A purchasing office for technical colleges and public survey teams needs a folding hexacopter frame, supplied as a bare kit. It buys by tender. Motors, battery and electronics come under separate contracts that change supplier, so the frame must take common mounting patterns. Teams carry it by car, take the propellers off for transport, and fold and unfold the arms by hand on site. They fly in dry weather from grass, gravel and smooth floors. Motor leads must be protected along the arms. A damaged arm must come off with ordinary hand tools.

The camera rides under the nose. Operators shift it fore and aft to balance different batteries, without tools. The frame is also stood on its landing gear under heavy loads in workshops.

The maker is a small plate and tube workshop with some moulding. It holds no carbon-fibre stock, and the volume doesn't pay for casting dies.

| Need | Target or limit |
|---|---|
| Yearly volume | 1,500 kits |
| Motor to opposite motor | 850 mm |
| Propellers | 15 inch (381 mm) |
| Bare frame mass | at most 1,350 g |
| Folded frame, without motors | within 430 × 560 × 440 mm |
| Thrust at each motor | 20 N |
| Downward load at each motor on landing | 12 N |
| Standing load on the hub, any floor | 490 N |
| Camera with its mount | 0.5 kg |
| Forward camera adjustment | at least 100 mm |
| Height under the camera mount | at least 280 mm |
| Motor screws | M3, crossed pairs on 16 and 19 mm or 19 and 25 mm |
| Flight controller | M3, 30.5 mm square |

The designer's answer:

**What the rotors and the floor ask**

Six motors on an 850 mm circle stand 425 mm apart, so 381 mm propellers fit. The hinge of a side arm ends up 324 mm from its motor, and 20 N of thrust there gives 6.5 N m. The 12 N landing load gives 3.9 N m the other way. Thrust lasts the whole flight, so it deserves the more solid path.

The 490 N standing load puts 122.5 N on each of four legs. A smooth floor can't push the feet inward, so ties between the skids must hold them.

**Arms that hang between the skids**

Fixed arms make the frame about 920 mm wide, so they must fold. Folding them flat beside the hub fails on length. A side arm reaches 360 mm from its hinge, and with 500 mm skids the package becomes about 610 mm long against the 560 mm allowed. I fold all six downward instead. They park 90 degrees below their flying position, which is 5 degrees above level.

The legs lean out 19 degrees, so that the arms hang between the skids. Upright legs would give a track of only 134 mm under a hub more than 350 mm up. The lean gives 369 mm. The 350 mm struts keep a parked side arm about 16 mm off the floor.

Two strips of 2 mm laminate tie the skids together, just outside the front and rear tees. They lie fore and aft of the parked side arms and below the corner ones. Their eyes are a push fit on the skids, and a grommet of the rails' kind keeps each from creeping outward.

**An oblong hub with two arm lengths**

Battery and camera lie in line, so the hub is 245 mm long and 180 mm wide. A round hub with equal arms would need its side edges 38 mm further out on each side. I let the corner hinges stand at 141 mm and the side hinges at 103 mm from the centre, and take up the 38 mm in the tubes: 307 and 345 mm.

Two plates, 37 mm apart, carry an arm's moment as a couple: 6.5 N m / 37 mm is about 175 N in each plate. Twelve hinge blocks are the only spacers. The top plate is 2 mm thick, as 1.5 mm would overload its rim at full thrust. The bottom plate is 3 mm, because the legs bend it, and half as much thickness again gives 2.25 times the section modulus.

**Carbon only in the arms**

Plates, struts, skids and rails are phenolic laminate, routed or sawn from stock. The arm tubes are carbon/epoxy, bought cut and drilled, since the maker holds no such stock. Aluminium tubes of the same sections would add about 280 g: 115 cm³ of arm tube at 1.15 g/cm³ more, and 112 cm³ of other tube at 1.3 g/cm³ more. That takes the frame from 1,283 g to about 1,560 g.

The arm tube is 20 × 1 mm. At the outer root clamp it sees 20 N × 295 mm / 270 mm³, or 22 MPa, against the 50 MPa I allow even in laminate. Stiffness decides: at laminate's 7 GPa, full thrust would bend a side tube about 9 mm at the motor. T300 carbon/epoxy is about nine times stiffer, which leaves about 1 mm.

**Thrust into solid metal**

Each hinge has two 5 mm blocks of 6061 aluminium with an 18 mm gap between them. A brass shaft is pressed through both, and two 2 mm aluminium cheeks turn on its ends. A post joins the cheeks 9.5 mm above the pivot and lands in a seat on each block. It sets the 5 degree rise and takes 6.48 N m / 9.5 mm, or 682 N. Each seat carries 341 N on 5 × 4.6 mm, about 15 MPa. Between cheek and block, no thread or spring carries this load.

The shaft is weakest at its spring grooves: 341 N × 4 mm on a 5.4 mm round gives 88 MPa.

At 18,000 blocks and 18,000 cheeks a year, stamping is worth considering. I cut them from plate and sheet because the bores are reamed, and because the block's slot, pivot bore and post seat must agree, which one set-up gives.

**A latch for landing and transport**

A thumbscrew would need tightening at every flight, six times. I use a sprung brass bar that slides in both blocks and lies on the cheeks' tails, 18 mm behind the pivot. Landing loads it with 3.9 N m / 18 mm, or 216 N. Pulling two knobs 6 mm inward frees the arm. Lifting the arm cams the bar back until it snaps over. When the arm is parked, the same bar runs 5 mm outward into a notch in each cheek.

The tail's land has 2 degrees of lead and the bar stops against a shoulder, so it can't creep on and wedge while thrust unloads the tail.

**Gripping the tubes**

Holes would weaken a 1 mm tube wall, so split clamps hold the arms by friction. There are 24 per kit, which pays for a mould in glass-filled nylon. The mould parts in the slit, and a slide forms the seat. At the root, the inner clamp is slit on top and the outer one underneath, so thrust presses the tube against the closed sides.

With friction alone, a knock could turn a tube in its clamps and tilt the propeller. A 2 mm brass key therefore runs through each end clamp into the tube's wall, where the tube hardly bends. It adds 2 mm × 0.7 mm × 50 MPa × 10 mm, or 0.7 N m, to the clamp's grip; whether a knock asks for more is to be tested. The key ends inside the wall, clear of the motor leads.

Nylon sockets hold the struts with a cross screw and a pinch screw. Slit tees clamp struts to skids. Foam sleeves carry the skids.

**Moving the camera**

The tray hangs on two 10 mm rails, 70 mm apart. They slide in rubber grommets with 9.6 mm bores, whose squeeze holds the setting without a lock. Fully forward, 5 N acts 182 mm ahead of the front hub grommets. That is 455 N mm per rail, or 8 MPa.

Pressed on alone, the rails' end caps would come off if pulled hard, and the camera could drop. An M2 screw through each cap and rail stops that: at 16 mm it is too long to pass a hanger's 13 mm bore.

**Leads, assembly and repair**

Motor leads run through the tube's 18 mm bore, under the pivot shaft and between the blocks. Windows over and under each hinge let them reach either plate. Screws, nuts, grommets, threaded inserts and the arm tubes are bought.

Shaft, latch bar and blocks are pressed together first. The arm tubes get their clamps and keys. Each arm is then stacked on one cheek, and its springs go on when the tails hold the bar. Leg sockets and rail hangers are screwed under the bottom plate, then the arms on top of it. The top plate closes the hub, and the legs with their skids follow. The ties slide onto both skids from the ends, then their grommets, the outer foam sleeves and the caps. The rails come last, and their caps are screwed through. Eight M2.5 screws release an arm with its hinge. A worn pivot shaft is replaced with its blocks, since it is pressed in.

**Check against the brief**

- **Volume:** the processes suit 1,500 kits; cost is not worked out.
- **Motor circle and propellers:** met. It measures 851 mm at the tube axes, with about 40 mm between propeller tips.
- **Mass:** met as modelled, 1,283 g, which leaves 67 g.
- **Folded size:** met, about 389 × 503 × 398 mm.
- **Thrust, 20 N:** met by estimate; this is still to be tested. The top plate has a rim only 4.5 mm wide outside each corner hinge window. At 1.5 mm thick it would reach 50 MPa at 19 N. At 2 mm it sees 50 MPa × 20/19 × 1.5/2, or 39 MPa.
- **Landing, 12 N:** to be tested. The bar sees about 83 MPa, which brass carries, but the cheek's tail beside its window is not proven.
- **Standing load, 490 N:** not met on every floor as drawn. These sums take the four legs as sharing it evenly. On a smooth floor without ties, a strut would see 122.5 N × 111 mm / 166 mm³, or 82 MPa. The bottom plate, with about 170 mm of width left between its slots, would see 245 N × 140 mm / 255 mm³, or about 134 MPa. The ties replace the floor's grip: each takes 122.5 N × tan 19°, or 42 N, which is 7 MPa beside its eyes. The struts then work almost purely in compression, with 130 N on 47 mm², or 3 MPa. The plate sees (245 N × 140 mm − 84 N × 346 mm) / 255 mm³, or about 21 MPa. But 25 mm from the centre line its cut-outs leave only about 120 mm. A load resting inside that line gives (245 N × 159 mm − 84 N × 346 mm) / 180 mm³, or about 55 MPa, over the 50 MPa I allow. Nearer the centre line the stress can be higher still: a load within 15 mm of it gives about 76 MPa. The plate needs smaller cut-outs from the 25 mm line inward. The ties sit 20 mm beside the legs, which bends a skid by 42 N × 20 mm / 58 mm³, or 14 MPa. A strut that can sway at its foot buckles at about 195 N, and on an uneven floor two diagonal legs can take 245 N / cos 19°, or 259 N, each. The struts must be made stiffer or braced before release, and an uneven load is still to be tested.
- **Camera:** the rails carry 0.5 kg with margin; the grommets' hold is to be tested. Adjustment is met with 122 mm forward, and height with 324 mm under the tray's screws.
- **Motor and controller patterns:** met. The motor plate's slots take M3 screws on 19 to 25 mm, and the long one on 16 mm too. The top plate has 3.2 mm holes 30.5 mm square.
- **Folding by hand and arm removal:** met. The two knobs need an estimated 9 N against their springs, and a 1.5 mm hex key fits an arm's eight screws. Grit in the unsealed hinges is to be tested.

Besides the standing load, the main open point is the price of the carbon arm tubes, which is still to be worked out. Laminate can't replace them: I would not release the frame for flight with tubes that bend 9 mm. A carbon lay-up for the plates is listed beside the materials too, for when such stock can be had.

Some smaller faults stay open. The latch leaves an estimated 0.8 mm of play at the motor. A motor plate's tab passes the skid's foam by 1.4 mm; turned round, as on the opposite arm, the plate would clear it by about 6 mm. 
The skid ties stand only 3.5 mm off the floor and can touch gravel or grass, so they must be set higher before release.

I hold the frame's release until the changes and tests named above are done.

design.py (build123d, millimetres) builds the pieces and their assembly, and ends with product, the parts list, where each made piece names the folder of its shop programs. Its other words: bodies: what moves as one, the first standing still; joins: how the copies of a body hold; joints: a tree, each at 0 in the pose drawn; after: joints that move first; holds_by: the pair that keeps a setting, or hand, or load; stops: copies that meet at the end of a range; springs: their two ends; order: each copy with the way it comes from, and how far; show: about six seconds of the product at work; carries: the load of its use; yearly: how many are made in a year; spec: the ratings, loads, sizes and flows of such a product; tools: tool points with their payload. Part 1 of 2:

FILE: design.py
"""Folding hexacopter frame, 850 mm wheelbase: a bare kit with six latched arms, fixed skids and a sliding camera tray."""
import math

from build123d import *


# Screws
SCREW, SCREW_PITCH, SCREW_HOLE, SCREW_CORE = 2.5, 0.45, 2.7, 2.05  # M2.5
PIVOT_SCREW, PIVOT_PITCH, PIVOT_CORE = 3, 0.5, 2.5  # M3
TEE_SCREW, TEE_HOLE = 2, 2.2  # M2
TAPPING, TAPPING_HOLE, TAPPING_PILOT = 2.2, 2.5, 1.7
BOARD_HOLE = 3.2  # ISO 273 clearance for the M3 screws of the buyer's boards and gimbal
THREAD_DEPTH, CORE_DEPTH, DRILL_POINT = 7, 8, 118  # blind tapped holes
DRAFT = 1

# Landing gear
SKID_D, SKID_L, STRUT_D, STRUT_L, TUBE_WALL = 10, 500, 16, 350, 1
LEG_X, LEG_Y, SPLAY = 67, 65, 19
FLANGE, FLANGE_T, FLANGE_R, FLANGE_PITCH = 32, 4, 3, 25
INSERT_HOLE, INSERT_KNURL, INSERT_HEAD, INSERT_HEAD_T = 3.5, 3.9, 4.7, 0.5  # headed heat-set insert M2.5 x 4
SOCKET_D, SOCKET_L, SOCKET_PIN, SOCKET_PAD, SOCKET_BLEND, GUSSET_T, GUSSET_H = 20, 19, 11, 6, 1.5, 2, 11
SOCKET_THROAT, SLIT_W, SLIT_FROM, PIN_FACE = 13, 1.2, 6, 10.25
PINCH_OUT, PINCH_AT, PINCH_R, PINCH_W, PINCH_FLOOR = 12, 14.5, 4.2, 12, 4.2  # the lugs at the socket's slit
PINCH_HEAD, PINCH_NUT = 4.8, 5.1  # their pockets
TEE_L, TEE_H, TEE_WALL, TEE_NECK, TEE_BLEND = 38, 25, 1.5, 8, 2
TEE_SEAT, TEE_SLIT = 10.5, 1  # the strut's end above the skid's axis, and the slit at its narrowest
EAR_SPAN, EAR_W, EAR_T, EAR_PITCH, EAR_FLOOR = 31, 7.5, 3.8, 24, 2
WEB_SCREW_AT, WEB_FLOOR, TEE_POCKET = 7.2, 7, 4.1  # a pocket takes an M2 nut's flats or a screw's head
TEE_HOLLOW = (13, 4, 5)  # under the strut's end: diameter, depth, and the rib that carries the web screw
SLEEVE_D, SLEEVE_L, SLEEVE_RIBS, SLEEVE_GROOVE, SLEEVE_ROOT, SLEEVE_EDGE = 20, 92, 6, 2, 16.5, 1
CAP_D, CAP_L, CAP_END = 12, 11, 1.5
CAP_SCREW_AT, CAP_SEAT, CAP_SPOT = 5, 5.7, 5  # the rail screw: from the tube's end, its seats from the axis, and their diameter
SKID_TIE_W, SKID_TIE_T, SKID_TIE_END = 13, 2, 8  # width, thickness, and length beyond the skid's axis
CAP_SQUEEZE, FOAM_SQUEEZE = 0.6, 1  # on the diameter

# Hub
HUB_W, HUB_L, HUB_GAP, BOTTOM_T, TOP_T = 180, 245, 37, 3, 2
HUB_BOW, HUB_CORNER_R = 520, 12
SIDE_PIVOT, CORNER_PIVOT, PIVOT_OUT = 103, 141, 13  # from the centre; beyond the plates' edge
PIVOT_UP = 15.5  # above the bottom plate
CUT_R, SLOT_W, WIDE_SLOT_W = 1.5, 2.5, 3
HINGE_WINDOW, SIDE_WINDOW_AT, CORNER_WINDOW_AT = (20, 14), 73, 113.5
CROSS_SLOT = (14, 23.5)  # the diagonal slots round the centre: from, to along x and y
ARROW_L, ARROW_W, ARROW_BARB, ARROW_TIP = 15, 3, 6.5, -111.5
STACK, STACK_Y = 30.5, -103.5  # 30.5 mm M3 flight controller pattern
LEG_STAR = (16, 7.5)  # the diagonal slots over each leg: radius, length

# Top plate: one side of the cut-outs
TOP_HOLE, TOP_TIE_HOLE, TOP_TIE_AT = 19, 4.5, (28, 43)
TOP_GABLE_W, TOP_GABLE_TIP, TOP_GABLE_EAVE, TOP_GABLE_ENDS = 32, 15, 30.5, (42.5, -49.5)
TOP_SIDE_WINDOW, TOP_SIDE_WINDOW_R = (24, 51, 24.5), 7  # from x, to x, width
STRAP_X, STRAP_PITCH, STRAP_Y, STRAP_WINDOW = 54.5, 7, (19.5, 46), (78, 7)
TOP_LONG_SLOTS = [(40, 19, 87.5), (47, 19, 82)]  # x, from y, to y
TOP_SLOT_PITCH, TOP_REAR_Y, TOP_FRONT_Y = 8.3, 87.5, -58
TOP_REAR_SLOTS, TOP_FRONT_SLOTS = (57, 66, 76, 85), (101, 109, 100, 90)  # lengths
LEG_ACCESS_D, HANGER_ACCESS = 13, (19, 6)

# Bottom plate: one side of the cut-outs
BOTTOM_HOLE, BOTTOM_TIE_HOLE, BOTTOM_TIE_AT = 18, 4, (26.5, 42.5)
BOTTOM_GABLE = (14, 26, 22)  # tip, base, width
BOTTOM_FRONT_GABLE, BOTTOM_FRONT_R = (-13, -26, -32, 30), 2.5  # the larger opening ahead of the centre hole: tip, eave, end, width
BOTTOM_WINDOWS = [(0, -71, 11, 38), (0, 81, 11, 46), (30.5, -77, 14, 52), (70, 30, 16, 22), (70, -30, 16, 22)]  # x, y, width, length
BOTTOM_SLOTS = [(15, -116, -49, 4), (15, 48, 105, 3), (25, 53, 100, 3), (35, 36, 64, 3), (35, 83, 108, 3), (44.5, 48, 84, 3), (44.5, -84, -49, 3), (49, -29, 29, 3)]  # x, from y, to y, width
LEG_WINDOW = (12, 15)

# Hinge, from the pivot: x along the arm, y up
RISE, FOLD, PARKED = 5, 95, 90
BLOCK_T, BLOCK_PITCH, BLOCK_BACK, BLOCK_SCREWS = 5, 23, 40, (-37, -17)
NOSE_R, BLOCK_SHOULDER, BLOCK_SCOOP, BLOCK_R = 5.5, 13, (7, 4), 2  # scoop: radius, depth
BLOCK_WINDOW, BLOCK_WINDOW_X, BLOCK_WINDOW_Y = (12, 6.5), -27, (-7, 15)
SEAT_FROM, SEAT_TO = 140, 240  # degrees round the stop post
PIVOT_D, PIN_D, RUNNING_PLAY, PRESS = 6, 5, 0.03, 0.02  # the shaft in the blocks; shaft and post in the cheeks
SIDE_GAP, END_FLOAT = 0.5, 0.15  # the cheeks are free between blocks and pivot screws, so that the clamps close on the tube alone
CHEEK_T, CHEEK_END, CHEEK_R, SHOULDER_R = 2, 31.5, 2, 3
TUBE_UP = 2
CHEEK_WINDOW, CHEEK_WINDOW_X = (13, 19), 19.3
CHEEK_EYE = [(-7.3, 9.3, 1.8), (-7.3, -7, 2.2), (-11.8, -4.5, 2.6)]  # the corners of the tapered window: x, y, radius
TAIL_L, TAIL_CAM_FROM, TAIL_CAM_R, TAIL_TIP_R, TAIL_ROOT_R, SHOULDER_ANGLE = 22, 9, 11.5, 1.2, 1.6, 70
TAIL_LEAD = 2  # degrees by which the tail's land falls toward its tip, to let the bar on
POST_D, POST_UP, POST_BORE = 6, 9.5, 2.5
LATCH_D, LATCH_BACK, LATCH_UP = 4, 18, 4
LATCH_PULL, LATCH_DROP, LATCH_SPARE = 6, 5, 5.5  # the bar's way back, its way into the parking notch, and the slot ahead of it
LATCH_SLOT_W = 4.05  # the bar's running play, with room for the anodising
NOTCH_W = 4.1
WAIST_D, COLLAR_D, COLLAR_FROM, GUIDE_D, GUIDE_W, GUIDE_PLAY = 4.5, 6.8, 3, 8, 1.2, 0.15  # the guide flanges keep the bar square between the blocks
GROOVE_D, GROOVE_R, END_CHAMFER = 5.4, 1, 0.3
KNOB_D, KNOB_T, KNOB_SHANK, KNOB_RELIEF, KNOB_NECK, KNOB_PLAY = 6.5, 3, 6, 1.1, 1.9, 0.4
SPRING_PITCH, SPRING_D = 8.5, 6
SPRING_WIRE, SPRING_COILS, SPRING_STRETCH, SPRING_HOOK = 0.5, 9, 6.4, 165

# Arms
ARM_D, SIDE_TUBE_L, CORNER_TUBE_L, TUBE_START = 20, 345, 307, 7
CLAMP_W, CLAMP_T, CLAMP_PITCH, CLAMP_R = 30, 5.5, 25, 1
CLAMP_GAP, CLAMP_DRAFT, CLAMP_SCREW_L = 1, 0.5, 38
CLAMP_SEAM = 0.3  # the two jaws are one moulding, slit through on one side; on the other their split is a seam of this depth
CLAMP_POCKET = (7.6, 4, 2.4, 4)  # x, length, width, depth
KEY_D, KEY_L = 2, 5.4  # from the tube's bore to just under the clamp's face
ROOT_CLAMPS, MOUNT_PITCH, TUBE_PAST = (10, 28.5), 50, 3
MOTOR_T, MOTOR_BOSS, MOTOR_HOLE, MOUNT_W = 2, 42, 12, 31
MOUNT_END, MOTOR_TAB, MOUNT_BOW, MOUNT_R = 32, 36.5, 3.5, 2
TABS_INWARD = (3, 4)  # a motor plate fits either way round; the left and front left arms have its tab toward the hub
MOTOR_SLOT_W, MOTOR_PATTERNS = 3.1, (19, 25)  # M3 motor screws on 19 and 25 mm; the long slot takes 16 mm too
TIE_SLOT_AT, TIE_SLOT_L, TIE_SLOT_W = 30.5, 13, 4
LOWER_T, LOWER_HOLES, LOWER_SLOT, LOWER_SLOT_Y = 1.5, [(-14.5, 11.5), (0, 7.5), (14.5, 11.5)], 34, 11.5

# Rails and tray
RAIL_D, RAIL_L, RAIL_PITCH = 10, 330, 70
HANGER_Y, HANGER_DROP, HANGER_W, HANGER_T, HANGER_R, HANGER_PITCH, HANGER_EDGE = (-110, -36), 14, 20, 6, 8.5, 14, 1
HANGER_FOOT, HANGER_PILOT_DEPTH, HANGER_WINDOW = 6, 6, (7, 3.6)
GROMMET_SEAT, GROMMET_D, GROMMET_LIP = 13, 15.5, 1.5
GROMMET_SQUEEZE, GROMMET_LAND = 0.4, 3  # on the diameter; the length that grips the rail
TRAY_W, TRAY_L, TRAY_T, TRAY_R, TRAY_Y, TRAY_HANGERS = 90, 100, 1.5, 3, -170, 92
TRAY_STAR = [(0, 9, 41), (22.5, 17, 43), (45, 9, 50), (67.5, 17, 48), (90, 9, 46)]  # angle, from and to radius


def sin(degrees):
    return math.sin(math.radians(degrees))


def cos(degrees):
    return math.cos(math.radians(degrees))


def turned(x, y, degrees):
    return x * cos(degrees) - y * sin(degrees), x * sin(degrees) + y * cos(degrees)


# Sizes that follow
BOTH = (1, -1)
ON_BASE = (Align.CENTER, Align.CENTER, Align.MIN)
FROM_TOP = (Align.CENTER, Align.CENTER, Align.MAX)
LEG_L = STRUT_L + TEE_SEAT
Z_HUB = SLEEVE_D / 2 + LEG_L * cos(SPLAY) + FLANGE_T
Z_DECK = Z_HUB + BOTTOM_T
Z_TOP = Z_DECK + HUB_GAP
Z_RAIL = Z_HUB - HANGER_DROP
Z_TRAY = Z_RAIL - HANGER_DROP - TRAY_T
SKID_X = LEG_X + LEG_L * sin(SPLAY)
TIE_Y = LEG_Y + (TEE_L + SKID_TIE_T) / 2  # against the tees' outer ends
ARMS = range(6)
SIDE_ARMS = (0, 3)
HEAD_SIDES = (1, -1, 1, 1, 1, -1)  # the cheek that takes the screws' heads; at the nose the nuts face away from the tray
SLIT_SIDES = (-1, -1, 1, 1, 1, -1)  # the side of each motor mount on which its clamps are slit
PIVOTS = [SIDE_PIVOT if k in SIDE_ARMS else CORNER_PIVOT for k in ARMS]
MOTORS = [TUBE_START + (SIDE_TUBE_L if k in SIDE_ARMS else CORNER_TUBE_L) - TUBE_PAST - MOUNT_PITCH / 2 for k in ARMS]
BLOCK_OUT = (BLOCK_PITCH + BLOCK_T) / 2
BLOCK_IN = (BLOCK_PITCH - BLOCK_T) / 2
CHEEK_IN = BLOCK_OUT + SIDE_GAP  # also half the height of a clamp
CHEEK_OUT = CHEEK_IN + CHEEK_T
LATCH_END = CHEEK_OUT + KNOB_PLAY
PIVOT_END = CHEEK_OUT + END_FLOAT
LATCH_JOURNAL, PIN_JOURNAL = LATCH_D - RUNNING_PLAY, PIN_D - RUNNING_PLAY
LATCH_SPAN = math.hypot(LATCH_BACK, LATCH_UP)
GROOVES = [s * SPRING_PITCH / 2 for s in BOTH]
HOOK_R = (GROOVE_D + SPRING_WIRE) / 2
GROMMET_L = HANGER_T + 2 * GROMMET_LIP
RAIL_FRONT = TRAY_Y - TRAY_HANGERS / 2 - GROMMET_L / 2 - CAP_L + CAP_END
RAIL_OUT = RAIL_FRONT + RAIL_L + CAP_END - CAP_L - HANGER_Y[1] - GROMMET_L / 2
RAIL_IN = HANGER_Y[0] - TRAY_Y - TRAY_HANGERS / 2 - GROMMET_L
BLOCK_HOLES = [turned(PIVOTS[k] + x, s * BLOCK_PITCH / 2, 60 * k) for k in ARMS for s in BOTH for x in BLOCK_SCREWS]
FLANGE_HOLES = [(i * FLANGE_PITCH / 2, j * FLANGE_PITCH / 2) for i in BOTH for j in BOTH]
LEGS = [(i, j) for i in BOTH for j in BOTH]
LEG_HOLES = [(i * LEG_X + x, j * LEG_Y + y) for i, j in LEGS for x, y in FLANGE_HOLES]
HUB_HANGERS = [(s * RAIL_PITCH / 2, y) for s in BOTH for y in HANGER_Y]
TRAY_CLIPS = [(s * RAIL_PITCH / 2, j * TRAY_HANGERS / 2) for s in BOTH for j in BOTH]
HANGER_HOLES = [(x + s * HANGER_PITCH / 2, y) for x, y in HUB_HANGERS for s in BOTH]
TRAY_HOLES = [(x + s * HANGER_PITCH / 2, y) for x, y in TRAY_CLIPS for s in BOTH]
MOUNT_CLAMPS = [(s * MOUNT_PITCH / 2, 0) for s in BOTH]
MOUNT_HOLES = [(x, s * CLAMP_PITCH / 2) for x, _ in MOUNT_CLAMPS for s in BOTH]
CHEEK_HOLES = [(x, TUBE_UP + s * CLAMP_PITCH / 2) for x in ROOT_CLAMPS for s in BOTH]
TEE_SCREWS = [(-EAR_PITCH / 2, TEE_H - EAR_W / 2, EAR_FLOOR), (EAR_PITCH / 2, TEE_H - EAR_W / 2, EAR_FLOOR), (0, WEB_SCREW_AT, WEB_FLOOR)]
STRUT_SEAT = Pos(0, 0, -FLANGE_T) * Rot(0, 180 - SPLAY, 0)  # in the socket: z runs down the strut, x toward the slit
PINCH = Pos(PINCH_OUT, 0, PINCH_AT)  # the pinch screw, from the strut's seat


def rounded(points, radius):
    """A polygon with round corners."""
    with BuildSketch() as outline:
        with BuildLine():
            FilletPolyline(*points, radius=radius, close=True)
        make_face()
    face = outline.sketch.face()
    return face if face.normal_at().Z > 0 else -face


def gable(tip, eave, end, width, radius=CUT_R):
    """A window on the y axis, pointed toward the centre."""
    half = width / 2
    return rounded([(0, tip), (half, eave), (half, end), (-half, end), (-half, eave)], radius)


def spun(points):
    """A round body about z, from its half section (radius, z)."""
    with BuildPart() as body:
        with BuildSketch(Plane.XZ):
            with BuildLine():
                Polyline(*points, close=True)
            make_face()
        revolve(axis=Axis.Z)
    return body.part


def drilled_hole(d):
    """A blind hole that goes down from z = 0, with the drill's point."""
    point = d / 2 * cos(DRILL_POINT / 2) / sin(DRILL_POINT / 2)
    return spun([(0, 0), (d / 2, 0), (d / 2, -CORE_DEPTH), (0, -CORE_DEPTH - point)])


def tapped_hole(d, core):
    with BuildPart() as hole:
        add(drilled_hole(core))
        Cylinder(d / 2, THREAD_DEPTH, align=FROM_TOP)
    return hole.part


def tube(d, length):
    with BuildPart() as piece:
        with BuildSketch():
            Circle(d / 2)
            Circle(d / 2 - TUBE_WALL, mode=Mode.SUBTRACT)
        extrude(amount=length)
    return piece.part


def hub_blank():
    """What both hub plates share: the bowed outline, hinge holes and windows, the diagonal slots and the nose arrow."""
    with BuildSketch() as arrow:
        with Locations((0, ARROW_TIP + ARROW_L / 2)):
            SlotCenterToCenter(ARROW_L, ARROW_W, rotation=90)
        for s in BOTH:
            SlotCenterPoint((s * ARROW_BARB / 2, ARROW_TIP + ARROW_BARB / 2), (0, ARROW_TIP), ARROW_W)
    with BuildSketch() as blank:
        Rectangle(2 * HUB_L, 2 * HUB_L)
        for x, y in [(s * (HUB_BOW - HUB_W / 2), 0) for s in BOTH] + [(0, s * (HUB_BOW - HUB_L / 2)) for s in BOTH]:
            with Locations((x, y)):
                Circle(HUB_BOW, mode=Mode.INTERSECT)
        for angle in (60, 120):
            Rectangle(2 * (CORNER_PIVOT - PIVOT_OUT), 2 * HUB_L, rotation=angle, mode=Mode.INTERSECT)
        fillet([v for v in blank.vertices() if abs(v.X) > 1 and abs(v.Y) > 1], HUB_CORNER_R)
        with Locations(*BLOCK_HOLES):
            Circle(SCREW_HOLE / 2, mode=Mode.SUBTRACT)
        for k in ARMS:
            with Locations(Rot(0, 0, 60 * k) * Pos(SIDE_WINDOW_AT if k in SIDE_ARMS else CORNER_WINDOW_AT, 0)):
                RectangleRounded(*HINGE_WINDOW, CUT_R, mode=Mode.SUBTRACT)
        middle = sum(CROSS_SLOT) / 2
        for i, j in LEGS:
            SlotCenterPoint((i * middle, j * middle), (i * CROSS_SLOT[1], j * CROSS_SLOT[1]), BOARD_HOLE, mode=Mode.SUBTRACT)
        add(arrow.sketch, mode=Mode.SUBTRACT)
    return blank.sketch


def make_top_plate():
    inner, outer, width = TOP_SIDE_WINDOW
    with BuildSketch() as side_window:
        with Locations(((inner + outer) / 2, 0)):
            Rectangle(outer - inner, width)
        fillet(side_window.vertices().group_by(Axis.X)[0], TOP_SIDE_WINDOW_R)
        fillet(side_window.vertices().group_by(Axis.X)[-1], CUT_R)
    with BuildSketch() as side:
        add(side_window.sketch)
        for x, start, end in TOP_LONG_SLOTS:
            with Locations((x, (start + end) / 2)):
                SlotOverall(end - start, SLOT_W, rotation=90)
        for s in BOTH:
            y, length = s * sum(STRAP_Y) / 2, STRAP_Y[1] - STRAP_Y[0]
            with Locations(*[(STRAP_X + n * STRAP_PITCH, y) for n in range(3)]):
                SlotOverall(length, SLOT_W, rotation=90)
            with Locations((STRAP_WINDOW[0], y)):
                RectangleRounded(STRAP_WINDOW[1], length, CUT_R)
            with Locations((TOP_TIE_AT[0], s * TOP_TIE_AT[1])):
                Circle(TOP_TIE_HOLE / 2)
            with Locations((LEG_X, s * LEG_Y)):
                Circle(LEG_ACCESS_D / 2)
                with PolarLocations(LEG_STAR[0], 4, start_angle=45):
                    SlotOverall(LEG_STAR[1], SLOT_W)
            with Locations((STACK / 2, STACK_Y + s * STACK / 2)):
                Circle(BOARD_HOLE / 2)
        with Locations(*[(RAIL_PITCH / 2, y) for y in HANGER_Y]):
            SlotOverall(*HANGER_ACCESS)
    with BuildPart() as plate:
        with BuildSketch():
            add(hub_blank())
            add(side.sketch, mode=Mode.SUBTRACT)
            mirror(side.sketch, about=Plane.YZ, mode=Mode.SUBTRACT)
            Circle(TOP_HOLE / 2, mode=Mode.SUBTRACT)
            for s, end in zip(BOTH, TOP_GABLE_ENDS):
                add(gable(s * TOP_GABLE_TIP, s * TOP_GABLE_EAVE, end, TOP_GABLE_W), mode=Mode.SUBTRACT)
            for s, first, lengths in zip(BOTH, (TOP_REAR_Y, TOP_FRONT_Y), (TOP_REAR_SLOTS, TOP_FRONT_SLOTS)):
                for n, length in enumerate(lengths):
                    with Locations((0, first + s * n * TOP_SLOT_PITCH)):
                        SlotOverall(length, WIDE_SLOT_W, mode=Mode.SUBTRACT)
        extrude(amount=TOP_T)
    return plate.part


def make_bottom_plate():
    tip, base, width = BOTTOM_GABLE
    with BuildPart() as plate:
        with BuildSketch():
            add(hub_blank())
            Circle(BOTTOM_HOLE / 2, mode=Mode.SUBTRACT)
            with PolarLocations(0, 3, angular_range=270):
                add(rounded([(tip, 0), (base, -width / 2), (base, width / 2)], CUT_R), mode=Mode.SUBTRACT)
            add(gable(*BOTTOM_FRONT_GABLE, BOTTOM_FRONT_R), mode=Mode.SUBTRACT)
            for x, y, across, along in BOTTOM_WINDOWS:
                with Locations(*{(x, y), (-x, y)}):
                    RectangleRounded(across, along, CUT_R, mode=Mode.SUBTRACT)
            for x, start, end, across in BOTTOM_SLOTS:
                with Locations(*[(s * x, (start + end) / 2) for s in BOTH]):
                    SlotOverall(end - start, across, rotation=90, mode=Mode.SUBTRACT)
            with GridLocations(2 * BOTTOM_TIE_AT[0], 2 * BOTTOM_TIE_AT[1], 2, 2):
                Circle(BOTTOM_TIE_HOLE / 2, mode=Mode.SUBTRACT)
            with GridLocations(2 * LEG_X, 2 * LEG_Y, 2, 2):
                RectangleRounded(*LEG_WINDOW, CUT_R, mode=Mode.SUBTRACT)
                with PolarLocations(LEG_STAR[0], 4, start_angle=45):
                    SlotOverall(LEG_STAR[1], SCREW_HOLE, mode=Mode.SUBTRACT)
            with Locations(*HANGER_HOLES):
                Circle(TAPPING_HOLE / 2, mode=Mode.SUBTRACT)
        extrude(amount=BOTTOM_T)
    return plate.part


def block_outline():
    """The hinge block from the side, with its windows and latch slot."""
    foot, head = -PIVOT_UP, HUB_GAP - PIVOT_UP
    post = Vector(turned(0, POST_UP, RISE))
    lip, back, heel = (post + Vector(turned(POST_D / 2, 0, angle)) for angle in (SEAT_FROM, (SEAT_FROM + SEAT_TO) / 2, SEAT_TO))
    with BuildSketch() as outline:
        with BuildLine():
            FilletPolyline((-PIVOT_OUT, foot), (-PIVOT_OUT, -NOSE_R), (0, -NOSE_R), radius=BLOCK_R)
            ThreePointArc((0, -NOSE_R), (NOSE_R, 0), (0, NOSE_R))
            Line((0, NOSE_R), heel)
            ThreePointArc(heel, back, lip)
            FilletPolyline(lip, (lip.X - BLOCK_R, BLOCK_SHOULDER), (-PIVOT_OUT, BLOCK_SHOULDER), (-PIVOT_OUT, head), radius=BLOCK_R)
            Polyline((-PIVOT_OUT, head), (-BLOCK_BACK, head), (-BLOCK_BACK, foot), (-PIVOT_OUT, foot))
        make_face()
        with Locations((-BLOCK_BACK - BLOCK_SCOOP[0] + BLOCK_SCOOP[1], LATCH_UP)):
            Circle(BLOCK_SCOOP[0], mode=Mode.SUBTRACT)
        with Locations(*[(BLOCK_WINDOW_X, y) for y in BLOCK_WINDOW_Y]):
            RectangleRounded(*BLOCK_WINDOW, BLOCK_R, mode=Mode.SUBTRACT)
        with Locations((-LATCH_BACK + (LATCH_SPARE - LATCH_PULL) / 2, LATCH_UP - (LATCH_SLOT_W - LATCH_JOURNAL) / 2)):  # the shut bar lies against the slot's roof
            SlotCenterToCenter(LATCH_PULL + LATCH_SPARE, LATCH_SLOT_W, mode=Mode.SUBTRACT)
    return outline.sketch


def make_hinge_block():
    with BuildPart() as block:
        extrude(block_outline(), amount=BLOCK_T / 2, both=True)
        with Locations(*[Rot(side, 0, 0) * Pos(0, 0, BLOCK_T / 2) for side in (0, 180)]):
            CounterSinkHole(PIVOT_D / 2, PIVOT_D / 2 + END_CHAMFER, counter_sink_angle=90)
        for s, y in zip(BOTH, (-PIVOT_UP, HUB_GAP - PIVOT_UP)):
            with Locations(*[Pos(x, y) * Rot(s * 90, 0, 0) for x in BLOCK_SCREWS]):
                add(tapped_hole(SCREW, SCREW_CORE), mode=Mode.SUBTRACT)
    return block.part


def cheek_outline():
    """The cheek with its latch tail, the cam under the tail, the parking notch and both windows.
    The shut bar lies on the tail's land and against the shoulder, so that it can't creep on and wedge while thrust unloads the tail."""
    low, high = TUBE_UP - CLAMP_W / 2, TUBE_UP + CLAMP_W / 2
    land, shoulder = 180 + TAIL_LEAD - RISE, SHOULDER_ANGLE - RISE
    bar = Vector(turned(-LATCH_BACK, LATCH_UP, -RISE))
    root = bar - Vector(turned(LATCH_JOURNAL / 2 / sin((land - shoulder) / 2), 0, (land + shoulder) / 2))
    tip = root + Vector(turned(TAIL_L - root.length, 0, land))
    top = root + Vector(turned((high - root.Y) / sin(shoulder), 0, shoulder))
    cam_end = Vector(-TAIL_CAM_FROM, low + TAIL_CAM_R) + Vector(turned(TAIL_CAM_R, 0, 190))
    notch = Rot(0, 0, PARKED - RISE) * Pos(LATCH_DROP - LATCH_BACK + LATCH_JOURNAL / 2 - NOTCH_W, LATCH_UP)
    with BuildSketch() as eye:
        with BuildLine():
            corners = [(Vector(x, y), r) for x, y, r in CHEEK_EYE]
            sides = []
            for (a, ra), (b, rb) in zip(corners, corners[1:] + corners[:1]):
                out = (b - a).normalized().rotate(Axis.Z, math.degrees(math.acos((ra - rb) / (b - a).length)))
                sides.append(Line(a + out * ra, b + out * rb))
            for before, after in zip(sides, sides[1:] + sides[:1]):
                TangentArc(before @ 1, after @ 0, tangent=before % 1)
        make_face()
    with BuildSketch() as outline:
        with BuildLine():
            Polyline((0, high), (CHEEK_END, high), (CHEEK_END, low), (-TAIL_CAM_FROM, low))
            TangentArc((-TAIL_CAM_FROM, low), cam_end, tangent=(-1, 0))
            Polyline(cam_end, tip, root, top, (0, high))
        make_face()
        for corner, radius in ((tip, TAIL_TIP_R), (root, TAIL_ROOT_R), (top, SHOULDER_R)):
            fillet(outline.vertices().sort_by_distance(corner)[0], radius)
        add(eye.sketch, mode=Mode.SUBTRACT)
        with Locations(notch):
            SlotOverall(2 * NOTCH_W, NOTCH_W, mode=Mode.SUBTRACT)
        with Locations((CHEEK_WINDOW_X, TUBE_UP)):
            RectangleRounded(*CHEEK_WINDOW, CHEEK_R, mode=Mode.SUBTRACT)
    return outline.sketch


def make_cheek():
    """One flat piece serves both sides of a hinge."""
    with BuildPart() as cheek:
        extrude(cheek_outline(), amount=CHEEK_T, dir=(0, 0, 1))
        with Locations(*CHEEK_HOLES):
            Hole(SCREW_HOLE / 2)
        with Locations((0, 0), (0, POST_UP)):
            Hole(PIN_D / 2)
    return cheek.part


def spool_profile(waist, face, journal):
    """(radius, z) along a brass hinge shaft. From the middle: the waist, a collar for a spring's hook, a flange that faces the block, and the journal."""
    flange = face - GUIDE_W
    half = [(waist / 2, COLLAR_FROM - (COLLAR_D - waist) / 2), (COLLAR_D / 2, COLLAR_FROM), (COLLAR_D / 2, flange - (GUIDE_D - COLLAR_D) / 2),
            (GUIDE_D / 2, flange), (GUIDE_D / 2, face), (journal[0][0], face), *journal]
    return [(r, -z) for r, z in reversed(half)] + half


def pivot_profile():
    """The shaft is pressed into both blocks up to its flanges, and the cheeks turn on its ends."""
    seat, pin = (PIVOT_D + PRESS) / 2, PIN_JOURNAL / 2
    return spool_profile(PIVOT_D, BLOCK_IN, [(seat, BLOCK_OUT - seat + pin), (pin, BLOCK_OUT), (pin, PIVOT_END - END_CHAMFER), (pin - END_CHAMFER, PIVOT_END)])


def latch_profile():
    r = LATCH_JOURNAL / 2
    return spool_profile(WAIST_D, BLOCK_IN - GUIDE_PLAY / 2, [(r, LATCH_END - END_CHAMFER), (r - END_CHAMFER, LATCH_END)])


def post_profile():
    """The lower end is pressed into the right cheek up to its shoulder; the left cheek slides on the upper one."""
    tight, free = (PIN_D + PRESS) / 2, PIN_JOURNAL / 2
    return [(tight - END_CHAMFER, -CHEEK_OUT), (tight, END_CHAMFER - CHEEK_OUT), (tight, -CHEEK_IN), (POST_D / 2, -CHEEK_IN),
            (POST_D / 2, BLOCK_OUT), (free, BLOCK_OUT), (free, CHEEK_OUT - END_CHAMFER), (free - END_CHAMFER, CHEEK_OUT)]


def shaft(profile, hole, grooves=()):
    """A turned shaft with a hole in each end, and round grooves for the springs' hooks."""
    end = profile[-1][1]
    with BuildPart() as piece:
        add(spun([(0, -end), *profile, (0, end)]))
        for z in grooves:
            with Locations((0, 0, z)):
                Torus(GROOVE_D / 2 + GROOVE_R, GROOVE_R, mode=Mode.SUBTRACT)
        with Locations(Pos(0, 0, end), Pos(0, 0, -end) * Rot(180, 0, 0)):
            add(hole, mode=Mode.SUBTRACT)
    return piece.part


def make_pivot_shaft():
    return shaft(pivot_profile(), tapped_hole(PIVOT_SCREW, PIVOT_CORE), GROOVES)


def make_latch_bar():
    return shaft(latch_profile(), tapped_hole(SCREW, SCREW_CORE), GROOVES)


def make_stop_post():
    return shaft(post_profile(), drilled_hole(POST_BORE))


def make_latch_knob():
    """The rim is knurled and drawn plain"""
    with BuildPart() as knob:
        Cylinder(KNOB_D / 2, KNOB_T, align=ON_BASE)
        Cylinder(KNOB_NECK / 2, KNOB_RELIEF, align=FROM_TOP)
        with Locations((0, 0, -KNOB_RELIEF)):
            Cylinder(SCREW / 2, KNOB_SHANK - KNOB_RELIEF, align=FROM_TOP)
        rims = knob.edges().filter_by(GeomType.CIRCLE)
        chamfer(rims.filter_by(lambda e: e.radius > SCREW) + [rims.sort_by(Axis.Z)[0]], END_CHAMFER)
    return knob.part


def make_latch_spring():
    """An extension spring as fitted, with an open hook in each shaft's groove. Its coils are drawn as a tube"""
    clear = COLLAR_D / 2 + 0.1
    start = Vector((SPRING_D - SPRING_WIRE) / 2, clear + SPRING_WIRE)
    touch = start.normalized().rotate(Axis.Z, -math.degrees(math.acos(HOOK_R / start.length))) * HOOK_R
    with BuildPart() as spring:
        with BuildSketch(Plane.XY.offset(HOOK_R + clear)):
            Circle(SPRING_D / 2)
            Circle(SPRING_D / 2 - SPRING_WIRE, mode=Mode.SUBTRACT)
        extrude(amount=LATCH_SPAN - 2 * clear)
        for s, z in zip(BOTH, (HOOK_R, HOOK_R + LATCH_SPAN)):
            with BuildLine(Plane.XZ) as hook:
                leg = Line((start.X, z + s * start.Y), (touch.X, z + s * touch.Y))
                JernArc(leg @ 1, leg % 1, HOOK_R, -s * SPRING_HOOK)
            wire = hook.wire()
            with BuildSketch(Plane(wire @ 0, z_dir=wire % 0)):
                Circle(SPRING_WIRE / 2)
            sweep(path=wire)
    return spring.part


def clamp_room(beyond=0):
    """The tube's seat, the slit and the seam, from one face of the clamp to the other."""
    with BuildPart() as room:
        with BuildSketch(Plane.XZ.offset(CLAMP_T / 2)):
            Circle(ARM_D / 2)
            Rectangle(CLAMP_W, CLAMP_GAP, align=(Align.MIN, Align.CENTER))
            with Locations((CLAMP_SEAM - CLAMP_W / 2, 0)):
                Rectangle(CLAMP_T, CLAMP_GAP, align=(Align.MAX, Align.CENTER))
        extrude(amount=-CLAMP_T - beyond)
    return room.part


def make_tube_clamp():
    """A split clamp for a 20 mm tube, which it holds by friction. The tube lies along y and the screws along z; the one across the slit draws it shut."""
    x, length, width, depth = CLAMP_POCKET
    with BuildPart() as clamp:
        with BuildSketch():
            RectangleRounded(CLAMP_W, CLAMP_T, CLAMP_R)
        extrude(amount=CHEEK_IN, taper=CLAMP_DRAFT)
        with GridLocations(CLAMP_PITCH, 0, 2, 1):
            Cone(SCREW_HOLE / 2, SCREW_HOLE / 2 + CHEEK_IN * sin(CLAMP_DRAFT), CHEEK_IN, align=ON_BASE, mode=Mode.SUBTRACT)
        with BuildSketch(Plane.XY.offset(CHEEK_IN)):
            with GridLocations(2 * x, 0, 2, 1):
                SlotOverall(length, width)
        extrude(amount=-depth, taper=DRAFT, mode=Mode.SUBTRACT)
        mirror(about=Plane.XY)
        with Locations((0, 0, CHEEK_IN)):  # for the key of an end clamp
            Cylinder((KEY_D - PRESS) / 2, CHEEK_IN - ARM_D / 2 + 1, align=FROM_TOP, mode=Mode.SUBTRACT)
        add(clamp_room(), mode=Mode.SUBTRACT)
    return clamp.part


def make_tube_key():
    """Pressed into an end clamp, it stops the tube from turning."""
    with BuildPart() as key:
        Cylinder(KEY_D / 2, KEY_L, align=ON_BASE)
        chamfer(key.edges().filter_by(GeomType.CIRCLE), END_CHAMFER)
    return key.part


def keyed_tube(length):
    """An arm tube with a key's hole at each end: toward -y at the root, toward -x at the motor."""
    with BuildPart() as piece:
        add(tube(ARM_D, length))
        with Locations(Pos(0, 0, ROOT_CLAMPS[0] - TUBE_START) * Rot(90, 0, 0), Pos(0, 0, length - TUBE_PAST) * Rot(0, -90, 0)):
            Cylinder((KEY_D + RUNNING_PLAY) / 2, ARM_D / 2 + 1, align=ON_BASE, mode=Mode.SUBTRACT)
    return piece.part


def make_side_tube():
    return keyed_tube(SIDE_TUBE_L)


def make_corner_tube():
    return keyed_tube(CORNER_TUBE_L)


def mount_blank(outer_end):
    """A strip with bowed ends and the four clamp holes."""
    half = MOUNT_W / 2
    with BuildSketch() as blank:
        with BuildLine():
            inner = ThreePointArc((MOUNT_BOW - MOUNT_END, half), (-MOUNT_END, 0), (MOUNT_BOW - MOUNT_END, -half))
            outer = ThreePointArc((outer_end - MOUNT_BOW, -half), (outer_end, 0), (outer_end - MOUNT_BOW, half))
            Line(inner @ 1, outer @ 0)
            Line(outer @ 1, inner @ 0)
        make_face()
        fillet(blank.vertices(), MOUNT_R)
        with Locations(*MOUNT_HOLES):
            Circle(SCREW_HOLE / 2, mode=Mode.SUBTRACT)
    return blank.sketch


def make_motor_plate():
    """The tab with its tie slot points to +x."""
    small, large = (d / 2 for d in MOTOR_PATTERNS)
    with BuildLine() as tie:
        half = math.degrees(TIE_SLOT_L / 2 / TIE_SLOT_AT)
        CenterArc((0, 0), TIE_SLOT_AT, -half, 2 * half)
    with BuildPart() as plate:
        with BuildSketch() as outline:
            add(mount_blank(MOTOR_TAB))
            Circle(MOTOR_BOSS / 2)
            fillet([v for v in outline.vertices() if abs(v.X) < MOTOR_BOSS / 2 and abs(abs(v.Y) - MOUNT_W / 2) < 0.01], MOUNT_R)
            Circle(MOTOR_HOLE / 2, mode=Mode.SUBTRACT)
            for angle in (0, 90, 135):
                with PolarLocations((small + large) / 2, 2, start_angle=angle):
                    SlotCenterToCenter(large - small, MOTOR_SLOT_W, mode=Mode.SUBTRACT)
            SlotCenterToCenter(2 * large, MOTOR_SLOT_W, rotation=45, mode=Mode.SUBTRACT)
            SlotArc(tie.edge(), TIE_SLOT_W, mode=Mode.SUBTRACT)
        extrude(amount=MOTOR_T)
    return plate.part


def make_lower_plate():
    with BuildPart() as plate:
        with BuildSketch():
            add(mount_blank(MOUNT_END))
            for x, d in LOWER_HOLES:
                with Locations((x, 0)):
                    Circle(d / 2, mode=Mode.SUBTRACT)
            with GridLocations(0, 2 * LOWER_SLOT_Y, 1, 2):
                SlotOverall(LOWER_SLOT, SLOT_W, mode=Mode.SUBTRACT)
        extrude(amount=LOWER_T)
    return plate.part


def socket_bore(beyond=0):
    """The room for the strut as clamped, with its lead-in, the throat above its seat, and the slit."""
    r, lead = STRUT_D / 2, 0.5
    points = [(0, -2 * FLANGE_T), (SOCKET_THROAT / 2 - 0.2, -2 * FLANGE_T), (SOCKET_THROAT / 2, 0), (r, 0), (r, SOCKET_L - lead), (r + lead, SOCKET_L)]
    with BuildPart() as room:
        add(spun(points + ([(r + lead, SOCKET_L + beyond)] if beyond else []) + [(0, SOCKET_L + beyond)]))
        with BuildSketch(Plane.XY.offset(SLIT_FROM)):
            Rectangle(PINCH_OUT + PINCH_R + 1, SLIT_W, align=(Align.MIN, Align.CENTER))
        extrude(amount=SOCKET_L + beyond - SLIT_FROM, taper=-CLAMP_DRAFT)
    return STRUT_SEAT * room.part


def socket_moulding():
    """The flange's top lies on z = 0, and the strut leans toward +x. The slit and its pinch screw are on the inboard side. The mould parts on y = 0."""
    half, slope = FLANGE / 2, sin(CLAMP_DRAFT)
    edge, middle = FLANGE_T - (half - FLANGE_PITCH / 2) * slope, FLANGE_T + FLANGE_PITCH / 2 * slope
    axis, barrel = (GUSSET_H - FLANGE_T) * sin(SPLAY) / cos(SPLAY), SOCKET_D / 2 / cos(SPLAY)
    across = Plane(STRUT_SEAT * PINCH * Rot(90, 0, 0))
    with BuildPart() as neck:
        Box(FLANGE - FLANGE_R, FLANGE - FLANGE_R, edge, align=FROM_TOP)
        with Locations(STRUT_SEAT * Pos(0, 0, -FLANGE_T)):
            Cylinder(SOCKET_D / 2, SOCKET_L + FLANGE_T, align=ON_BASE)
        split(bisect_by=Plane.XY, keep=Keep.BOTTOM)
        fillet(neck.edges().filter_by(GeomType.ELLIPSE).group_by(Axis.Z)[0], SOCKET_BLEND)
    with BuildPart() as socket:
        with BuildSketch():
            add(rounded([(half, -half), (half + half * slope, 0), (half, half), (-half, half), (-half - half * slope, 0), (-half, -half)], FLANGE_R))
        extrude(amount=-2 * FLANGE_T)
        with BuildSketch(Plane.YZ):
            Polygon((-half, 0), (-half, -edge), (0, -middle), (half, -edge), (half, 0), align=None)
        extrude(amount=FLANGE, both=True, mode=Mode.INTERSECT)
        add(neck.part)
        with BuildSketch(Plane.XZ):
            Polygon((1 - half, -edge), (axis - barrel + 0.2, -GUSSET_H), (axis + barrel - 0.2, -GUSSET_H), (half - 0.5, -edge), align=None)
        extrude(amount=GUSSET_T / 2, both=True)
        with BuildSketch(across):
            with Locations((-PINCH_R, 0)):
                SlotCenterToCenter(2 * PINCH_R, 2 * PINCH_R)
        extrude(amount=PINCH_W / 2, both=True, taper=DRAFT)
        with Locations(STRUT_SEAT * Pos(0, 0, SOCKET_PIN) * Rot(90, 0, 0)):
            Cylinder(SOCKET_PAD / 2, 2 * PIN_FACE)
            Cylinder(SCREW_HOLE / 2, 2 * SOCKET_D, mode=Mode.SUBTRACT)
        with Locations(across):
            Cylinder(SCREW_HOLE / 2, PINCH_W, mode=Mode.SUBTRACT)
        with BuildSketch(across.offset(PINCH_FLOOR)):
            Circle(PINCH_HEAD / 2)
        extrude(amount=PINCH_W / 2, mode=Mode.SUBTRACT)
        with BuildSketch(across.offset(-PINCH_FLOOR)):
            RegularPolygon(PINCH_NUT / 2, 6, major_radius=False, rotation=30)
        extrude(amount=-PINCH_W / 2, mode=Mode.SUBTRACT)
        add(socket_bore(), mode=Mode.SUBTRACT)
    return socket.part


def make_leg_socket():
    with BuildPart() as socket:
        add(socket_moulding())
        with Locations(*FLANGE_HOLES):
            Cylinder(INSERT_HOLE / 2, FLANGE_T + 1, align=FROM_TOP, mode=Mode.SUBTRACT)
    return socket.part


def make_strut():
    """The cross hole takes the screw that pins it in its socket."""
    with BuildPart() as strut:
        add(tube(STRUT_D, STRUT_L))
        with Locations(Pos(0, 0, SOCKET_PIN) * Rot(90, 0, 0)):
            Cylinder(SCREW_HOLE / 2, 2 * STRUT_D, mode=Mode.SUBTRACT)
    return strut.part


def tee_room(beyond=1):
    """The strut's seat with its lead-in, the two hollows under it, and the slit that runs down to the skid."""
    across, depth, rib = TEE_HOLLOW
    r, top = STRUT_D / 2, TEE_H + beyond
    with BuildPart() as room:
        add(spun([(0, TEE_SEAT), (r, TEE_SEAT), (r, TEE_H - 2 * END_CHAMFER), (r + END_CHAMFER, TEE_H), (r + END_CHAMFER, top), (0, top)]), rotation=(-90, 0, 0))
        with BuildSketch(Plane.XZ.offset(-TEE_SEAT)):
            Circle(across / 2)
            Rectangle(rib, across, mode=Mode.SUBTRACT)
        extrude(amount=depth, taper=DRAFT)
        with BuildSketch(Plane.XZ.offset(1 - SKID_D / 2)):
            Rectangle(TEE_L + 2, TEE_SLIT)
        extrude(amount=SKID_D / 2 - 1 - top, taper=-CLAMP_DRAFT)
    return room.part


def skid_room(side, beyond=1):
    """Half of the skid's seat in a tee, from the middle out to its lead-in, toward +x or -x."""
    r, end = SKID_D / 2, TEE_L / 2
    return Rot(0, side * 90, 0) * spun([(0, 0), (r, 0), (r, end - 2 * END_CHAMFER), (r + END_CHAMFER, end), (r + END_CHAMFER, end + beyond), (0, end + beyond)])

def make_skid_tee():
    """The skid lies along x, the strut along y. The tee wraps round the skid from below and is slit above it; three screws draw it shut on both tubes."""
    cross, neck, cone = SKID_D / 2 + TEE_WALL, STRUT_D / 2 + TEE_WALL, 0.2
    with BuildPart() as tee:
        add(spun([(0, -TEE_L / 2), (SKID_D / 2 - 1, -TEE_L / 2), (cross, cone - TEE_L / 2), (cross, TEE_L / 2 - cone), (SKID_D / 2 - 1, TEE_L / 2), (0, TEE_L / 2)]), rotation=(0, 90, 0))
        add(spun([(0, 1), (cross - 0.7, 1), (neck, TEE_NECK), (neck, TEE_H - cone), (STRUT_D / 2 - 1, TEE_H), (0, TEE_H)]), rotation=(-90, 0, 0))
        fillet(tee.edges().filter_by(GeomType.BSPLINE), TEE_BLEND)
        with BuildSketch():
            with Locations((0, TEE_H - EAR_W / 2)):
                RectangleRounded(EAR_SPAN, EAR_W - 2 * END_CHAMFER, CHEEK_R)
        extrude(amount=EAR_T, both=True, taper=DRAFT)
        add([skid_room(s) for s in BOTH], mode=Mode.SUBTRACT)
        add(tee_room(), mode=Mode.SUBTRACT)
        for x, y, floor in TEE_SCREWS:
            with Locations((x, y)):
                Cylinder(TEE_HOLE / 2, TEE_H, mode=Mode.SUBTRACT)
            with Locations((x, y, -floor)):
                Cylinder(TEE_POCKET / 2, neck, align=FROM_TOP, mode=Mode.SUBTRACT)
            with BuildSketch(Plane.XY.offset(floor)):
                with Locations((x, y)):
                    RegularPolygon(TEE_POCKET / 2, 6, major_radius=False, rotation=30 if x else 0)
            extrude(amount=neck, mode=Mode.SUBTRACT)
    return tee.part


def make_skid():
    return tube(SKID_D, SKID_L)


def make_skid_tie():
    """It keeps the skids from spreading on a smooth floor. Its eyes are a push fit on them."""
    with BuildPart() as tie:
        with BuildSketch():
            RectangleRounded(2 * (SKID_X + SKID_TIE_END), SKID_TIE_W, CHEEK_R)
            with Locations((-SKID_X, 0), (SKID_X, 0)):
                Circle((SKID_D - PRESS) / 2, mode=Mode.SUBTRACT)
        extrude(amount=SKID_TIE_T / 2, both=True)
    return tie.part


def make_rail():
    """The cross holes take the screws that hold the end caps."""
    with BuildPart() as rail:
        add(tube(RAIL_D, RAIL_L))
        with Locations(*[Pos(0, 0, z) * Rot(0, 90, 0) for z in (CAP_SCREW_AT, RAIL_L - CAP_SCREW_AT)]):
            Cylinder(TEE_HOLE / 2, 2 * RAIL_D, mode=Mode.SUBTRACT)
    return rail.part


def make_foam_sleeve():
    with BuildPart() as sleeve:
        Cylinder(SLEEVE_D / 2, SLEEVE_L)
        with Locations(*[(0, 0, n * SLEEVE_L / SLEEVE_RIBS - SLEEVE_L / 2) for n in range(1, SLEEVE_RIBS)]):
            Cylinder(SLEEVE_D, SLEEVE_GROOVE, mode=Mode.SUBTRACT)
        fillet(sleeve.edges().filter_by(GeomType.CIRCLE), SLEEVE_EDGE)
        Cylinder(SLEEVE_ROOT / 2, SLEEVE_L)
        Cylinder((SKID_D - FOAM_SQUEEZE) / 2, SLEEVE_L, mode=Mode.SUBTRACT)
    return sleeve.part


def make_end_cap():
    """The tube's end lies on z = 0, and the tube runs up."""
    with BuildPart() as cap:
        with Locations((0, 0, -CAP_END)):
            Cylinder(CAP_D / 2, CAP_L, align=ON_BASE)
        fillet(cap.edges().sort_by(Axis.Z)[0], 0.8)
        Cylinder((SKID_D - CAP_SQUEEZE) / 2, CAP_L, align=ON_BASE, mode=Mode.SUBTRACT)
        chamfer(cap.edges().group_by(Axis.Z)[-1].sort_by(SortBy.RADIUS)[0], END_CHAMFER)
        with Locations(Pos(0, 0, CAP_SCREW_AT) * Rot(0, 90, 0)):  # used on the rails only
            Cylinder(TEE_HOLE / 2, 2 * CAP_D, mode=Mode.SUBTRACT)
        with Locations(*[Pos(0, 0, CAP_SCREW_AT) * Rot(0, s * 90, 0) * Pos(0, 0, CAP_SEAT) for s in BOTH]):
            Cylinder(CAP_SPOT / 2, CAP_D, align=ON_BASE, mode=Mode.SUBTRACT)
    return cap.part


def make_rail_hanger():
    """The rail lies along z, and the foot faces +y."""
    knee = Vector(HANGER_W / 2, HANGER_DROP - HANGER_FOOT)
    touch = knee.normalized().rotate(Axis.Z, -math.degrees(math.acos(HANGER_R / knee.length))) * HANGER_R
    with BuildPart() as hanger:
        with BuildSketch():
            with BuildLine():
                Polyline(touch, knee, (knee.X, HANGER_DROP + 2), (-knee.X, HANGER_DROP + 2), (-knee.X, knee.Y), (-touch.X, touch.Y))
                ThreePointArc((-touch.X, touch.Y), (0, -HANGER_R), touch)
            make_face()
        extrude(amount=HANGER_T / 2, both=True, taper=DRAFT)
        rims = hanger.edges().group_by(Axis.Z)
        fillet((rims[0] + rims[-1]).filter_by(lambda e: e.center().Y < HANGER_DROP), HANGER_EDGE)
        split(bisect_by=Plane.XZ.offset(-HANGER_DROP))
        Cylinder(GROMMET_SEAT / 2, HANGER_T, mode=Mode.SUBTRACT)
        with BuildSketch():
            with Locations((0, (HANGER_DROP + GROMMET_SEAT / 2) / 2)):
                RectangleRounded(*HANGER_WINDOW, 1)
        extrude(amount=HANGER_T, both=True, mode=Mode.SUBTRACT)
        with Locations(*[Pos(s * HANGER_PITCH / 2, HANGER_DROP) * Rot(90, 0, 0) for s in BOTH]):
            Cylinder(TAPPING_PILOT / 2, HANGER_PILOT_DEPTH, align=ON_BASE, mode=Mode.SUBTRACT)
    return hanger.part


def make_tray():
    with BuildPart() as tray:
        with BuildSketch():
            RectangleRounded(TRAY_W, TRAY_L, TRAY_R)
            for angle, start, end in TRAY_STAR:
                for way in {angle, 180 - angle, 180 + angle, -angle % 360}:
                    with Locations(Rot(0, 0, way) * Pos((start + end) / 2, 0)):
                        SlotOverall(end - start, BOARD_HOLE, mode=Mode.SUBTRACT)
            with Locations(*TRAY_HOLES):
                Circle(TAPPING_HOLE / 2, mode=Mode.SUBTRACT)
        extrude(amount=TRAY_T)
    return tray.part


# Bought parts
def socket_screw(head, d, length, key):
    """A screw from its head's half section, with a hexagon socket."""
    top, tip = head[-1][1], 0.12 * d
    with BuildPart() as screw:
        add(spun([(0, -length), (d / 2 - tip, -length), (d / 2, tip - length), *head, (0, top)]))
        with BuildSketch(Plane.XY.offset(top)):
            RegularPolygon(key / 2, 6, major_radius=False)
        extrude(amount=-0.4 * d, mode=Mode.SUBTRACT)
    return screw.part


def make_button_screw(d, length):
    """ISO 7380."""
    head, high, key = {2.5: (4.7, 1.4, 1.5), 3: (5.7, 1.65, 2)}[d]
    with BuildPart() as screw:
        add(socket_screw([(d / 2, 0), (head / 2, 0), (head / 2, high)], d, length, key))
        with BuildSketch(Plane.XZ):
            with BuildLine():
                ThreePointArc((head / 2, 0.15 * high), (0.38 * head, 0.66 * high), (0.21 * head, high))
                Polyline((0.21 * head, high), (head, high), (head, 0.15 * high), (head / 2, 0.15 * high))
            make_face()
        revolve(axis=Axis.Z, mode=Mode.SUBTRACT)
    return screw.part


def make_cap_screw(d, length):
    """ISO 4762."""
    head, key = {2: (3.8, 1.5), 2.5: (4.5, 2)}[d]
    return socket_screw([(d / 2, 0), (head / 2, 0), (head / 2, 0.9 * d), (head / 2 - 0.1 * d, d)], d, length, key)


def make_tapping_screw(length):
    """Pan head 2.2 mm, with a cross recess."""
    with BuildPart() as screw:
        add(spun([(0, -length), (0.2, -length), (TAPPING / 2, 1.8 - length), (TAPPING / 2, 0), (2.1, 0), (2.1, 1), (1.4, 1.8), (0, 1.8)]))
        with BuildSketch(Plane.XY.offset(1.8)):
            Rectangle(2.2, 0.5)
            Rectangle(0.5, 2.2)
        extrude(amount=-1, mode=Mode.SUBTRACT)
    return screw.part


def make_nut(d, flats, high, collar=0):
    """ISO 4032, or with a nylon collar ISO 10511."""
    with BuildPart() as nut:
        with BuildSketch():
            RegularPolygon(flats / 2, 6, major_radius=False)
        extrude(amount=high)
        add(spun([(0, 0), (flats / 2, 0), (0.6 * flats, 0.08 * flats), (0.6 * flats, high - 0.08 * flats), (flats / 2, high), (0, high)]), mode=Mode.INTERSECT)
        if collar:
            with Locations((0, 0, high)):
                Cone(0.47 * flats, 0.4 * flats, collar, align=ON_BASE)
        Hole(d / 2)
    return nut.part


def make_insert():
    """Melted in from under the flange, which its head holds against the plate. The knurl, 0.4 over the hole, is drawn plain at the hole's size"""
    under = -FLANGE_T - INSERT_HEAD_T
    return spun([(SCREW / 2, 0), (INSERT_HOLE / 2, 0), (INSERT_HOLE / 2, -FLANGE_T), (INSERT_HEAD / 2, -FLANGE_T), (INSERT_HEAD / 2, under), (SCREW / 2, under)])


def make_grommet():
    bore, lip = (RAIL_D - GROMMET_SQUEEZE) / 2, GROMMET_L / 2
    half = [(GROMMET_SEAT / 2, HANGER_T / 2), (GROMMET_D / 2, HANGER_T / 2), (GROMMET_D / 2, lip - 0.8), (GROMMET_D / 2 - 0.8, lip), (RAIL_D / 2 + END_CHAMFER, lip), (bore, GROMMET_LAND / 2)]
    return spun(half + [(r, -z) for r, z in reversed(half)])


# Places. At a hinge x runs out along the arm and y along the pivot; ACROSS[s] turns a piece's z toward s times y.
ACROSS = {s: Rot(-s * 90, 0, 0) for s in BOTH}
FLIP = Rot(180, 0, 0)
HINGES = [Rot(0, 0, 60 * k) * Pos(PIVOTS[k], 0, Z_DECK + PIVOT_UP) for k in ARMS]
BOOMS = [hinge * Rot(0, -RISE, 0) for hinge in HINGES]
MOUNTS = [boom * Pos(x, 0, TUBE_UP) for boom, x in zip(BOOMS, MOTORS)]
LATCHES = [hinge * Pos(-LATCH_BACK, 0, LATCH_UP) for hinge in HINGES]
SPRING_TILT = -math.degrees(math.atan2(LATCH_BACK, LATCH_UP))
SOCKETS = [Pos(i * LEG_X, j * LEG_Y, Z_HUB) * Rot(0, 0, 90 - 90 * i) for i, j in LEGS]
STRUTS = [socket * STRUT_SEAT for socket in SOCKETS]
TEES = [strut * Pos(0, 0, LEG_L) * Location(Plane((0, 0, 0), x_dir=(0, 1, 0), z_dir=(-1, 0, 0))) for strut in STRUTS]  # z faces outward
SKIDS = [Pos(s * SKID_X, 0, SLEEVE_D / 2) * Rot(0, -s * SPLAY, 0) * ACROSS[1] for s in BOTH]
RAILS = [Pos(s * RAIL_PITCH / 2, RAIL_FRONT, Z_RAIL) * ACROSS[1] for s in BOTH]
RAIL_SCREWS = [place * end * Pos(0, 0, CAP_SCREW_AT) for place in RAILS for end in (Pos(0, 0, 0), Pos(0, 0, RAIL_L) * FLIP)]
END_SLEEVE = SKID_L / 2 + CAP_END - CAP_L - SLEEVE_L / 2
HANGERS = [Pos(x, y, Z_RAIL) * ACROSS[-1] for x, y in HUB_HANGERS] + [Pos(x, TRAY_Y + y, Z_RAIL) * ACROSS[1] for x, y in TRAY_CLIPS]
CLAMPS = [  # thrust presses the tube against the closed side of both root clamps: the inner one is slit on top, the outer one underneath
    [BOOMS[k] * Pos(x, 0, TUBE_UP) * ACROSS[-1] * Rot(0, 0, 90 * up) for up, x in zip(BOTH, ROOT_CLAMPS)]
    + [MOUNTS[k] * Pos(x, y) * Rot(0, 0, 90 * s) for x, y in MOUNT_CLAMPS]
    for k, s in enumerate(SLIT_SIDES)
]
CLAMP_SCREWS = [
    [BOOMS[k] * Pos(x, s * CHEEK_OUT, z) * ACROSS[s] for x, z in CHEEK_HOLES] + [MOUNTS[k] * Pos(x, y, CHEEK_IN + MOTOR_T) for x, y in MOUNT_HOLES]
    for k, s in enumerate(HEAD_SIDES)
]
CLAMP_NUTS = [
    [BOOMS[k] * Pos(x, -s * CHEEK_OUT, z) * ACROSS[-s] for x, z in CHEEK_HOLES] + [MOUNTS[k] * Pos(x, y, -CHEEK_IN - LOWER_T) * FLIP for x, y in MOUNT_HOLES]
    for k, s in enumerate(HEAD_SIDES)
]

if __name__ == "__main__":
    block, cheek = make_hinge_block(), make_cheek()
    pivot, post, bar, knob, spring = make_pivot_shaft(), make_stop_post(), make_latch_bar(), make_latch_knob(), make_latch_spring()
    clamp, side_tube, corner_tube, motor_plate, lower_plate = make_tube_clamp(), make_side_tube(), make_corner_tube(), make_motor_plate(), make_lower_plate()
    socket, strut, tee, skid, sleeve, cap = make_leg_socket(), make_strut(), make_skid_tee(), make_skid(), make_foam_sleeve(), make_end_cap()
    rail, hanger, grommet, insert = make_rail(), make_rail_hanger(), make_grommet(), make_insert()
    key, tie = make_tube_key(), make_skid_tie()
    top_screw, bottom_screw, clamp_screw = make_button_screw(SCREW, 6), make_button_screw(SCREW, 8), make_button_screw(SCREW, CLAMP_SCREW_L)
    pivot_screw, pinch_screw = make_button_screw(PIVOT_SCREW, 6), make_cap_screw(SCREW, 12)
    strut_screw, ear_screw, web_screw = make_cap_screw(SCREW, 25), make_cap_screw(TEE_SCREW, 6), make_cap_screw(TEE_SCREW, 16)
    hanger_screw, tray_screw = make_tapping_screw(8), make_tapping_screw(6.5)
    locknut, tee_nut = make_nut(SCREW, 5, 2, 0.75), make_nut(TEE_SCREW, 4, 1.6)
    assembly = Compound(children=[
        Pos(0, 0, Z_HUB) * make_bottom_plate(),  # Bottom plate-1
        Pos(0, 0, Z_TOP) * make_top_plate(),  # Top plate-1
        *[hinge * Pos(0, s * BLOCK_PITCH / 2, 0) * ACROSS[-1] * block for hinge in HINGES for s in BOTH],  # Hinge block
        *[Pos(x, y, Z_TOP + TOP_T) * top_screw for x, y in BLOCK_HOLES],  # Top screw
        *[Pos(x, y, Z_HUB) * FLIP * bottom_screw for x, y in BLOCK_HOLES],  # Bottom screw
        *[hinge * ACROSS[1] * pivot for hinge in HINGES],  # Pivot shaft
        *[hinge * ACROSS[s] * Pos(0, 0, PIVOT_END) * pivot_screw for hinge in HINGES for s in BOTH],  # Pivot screw
        *[boom * ACROSS[-1] * Pos(0, 0, z) * cheek for boom in BOOMS for z in (-CHEEK_OUT, CHEEK_IN)],  # Cheek
        *[boom * Pos(0, 0, POST_UP) * ACROSS[1] * post for boom in BOOMS],  # Stop post
        *[latch * ACROSS[1] * bar for latch in LATCHES],  # Latch bar
        *[latch * ACROSS[s] * Pos(0, 0, LATCH_END) * knob for latch in LATCHES for s in BOTH],  # Latch knob
        *[hinge * Rot(0, SPRING_TILT, 0) * Pos(0, y, -HOOK_R) * Rot(0, 0, 180) * spring for hinge in HINGES for y in GROOVES],  # Latch spring
        *[place * clamp for places in CLAMPS for place in places],  # Tube clamp
        *[place * Pos(0, 0, ARM_D / 2 - TUBE_WALL) * key for places in CLAMPS for place in places[::2]],  # Tube key
        *[place * clamp_screw for places in CLAMP_SCREWS for place in places],  # Clamp screw
        *[place * locknut for places in CLAMP_NUTS for place in places],  # Clamp nut
        *[BOOMS[k] * Pos(TUBE_START, 0, TUBE_UP) * Rot(0, 90, 0) * side_tube for k in SIDE_ARMS],  # Side tube
        *[BOOMS[k] * Pos(TUBE_START, 0, TUBE_UP) * Rot(0, 90, 0) * corner_tube for k in ARMS if k not in SIDE_ARMS],  # Corner tube
        *[MOUNTS[k] * Pos(0, 0, CHEEK_IN) * Rot(0, 0, 180 if k in TABS_INWARD else 0) * motor_plate for k in ARMS],  # Motor plate
        *[mount * Pos(0, 0, -CHEEK_IN - LOWER_T) * lower_plate for mount in MOUNTS],  # Lower plate
        *[place * socket for place in SOCKETS],  # Leg socket
        *[Pos(x, y, Z_HUB) * insert for x, y in LEG_HOLES],  # Insert
        *[Pos(x, y, Z_DECK) * bottom_screw for x, y in LEG_HOLES],  # Socket screw
        *[place * strut for place in STRUTS],  # Strut
        *[place * Pos(0, -PIN_FACE, SOCKET_PIN) * ACROSS[-1] * strut_screw for place in STRUTS],  # Strut screw
        *[place * Pos(0, PIN_FACE, SOCKET_PIN) * ACROSS[1] * locknut for place in STRUTS],  # Strut nut
        *[place * PINCH * ACROSS[-1] * Pos(0, 0, PINCH_FLOOR) * pinch_screw for place in STRUTS],  # Pinch screw
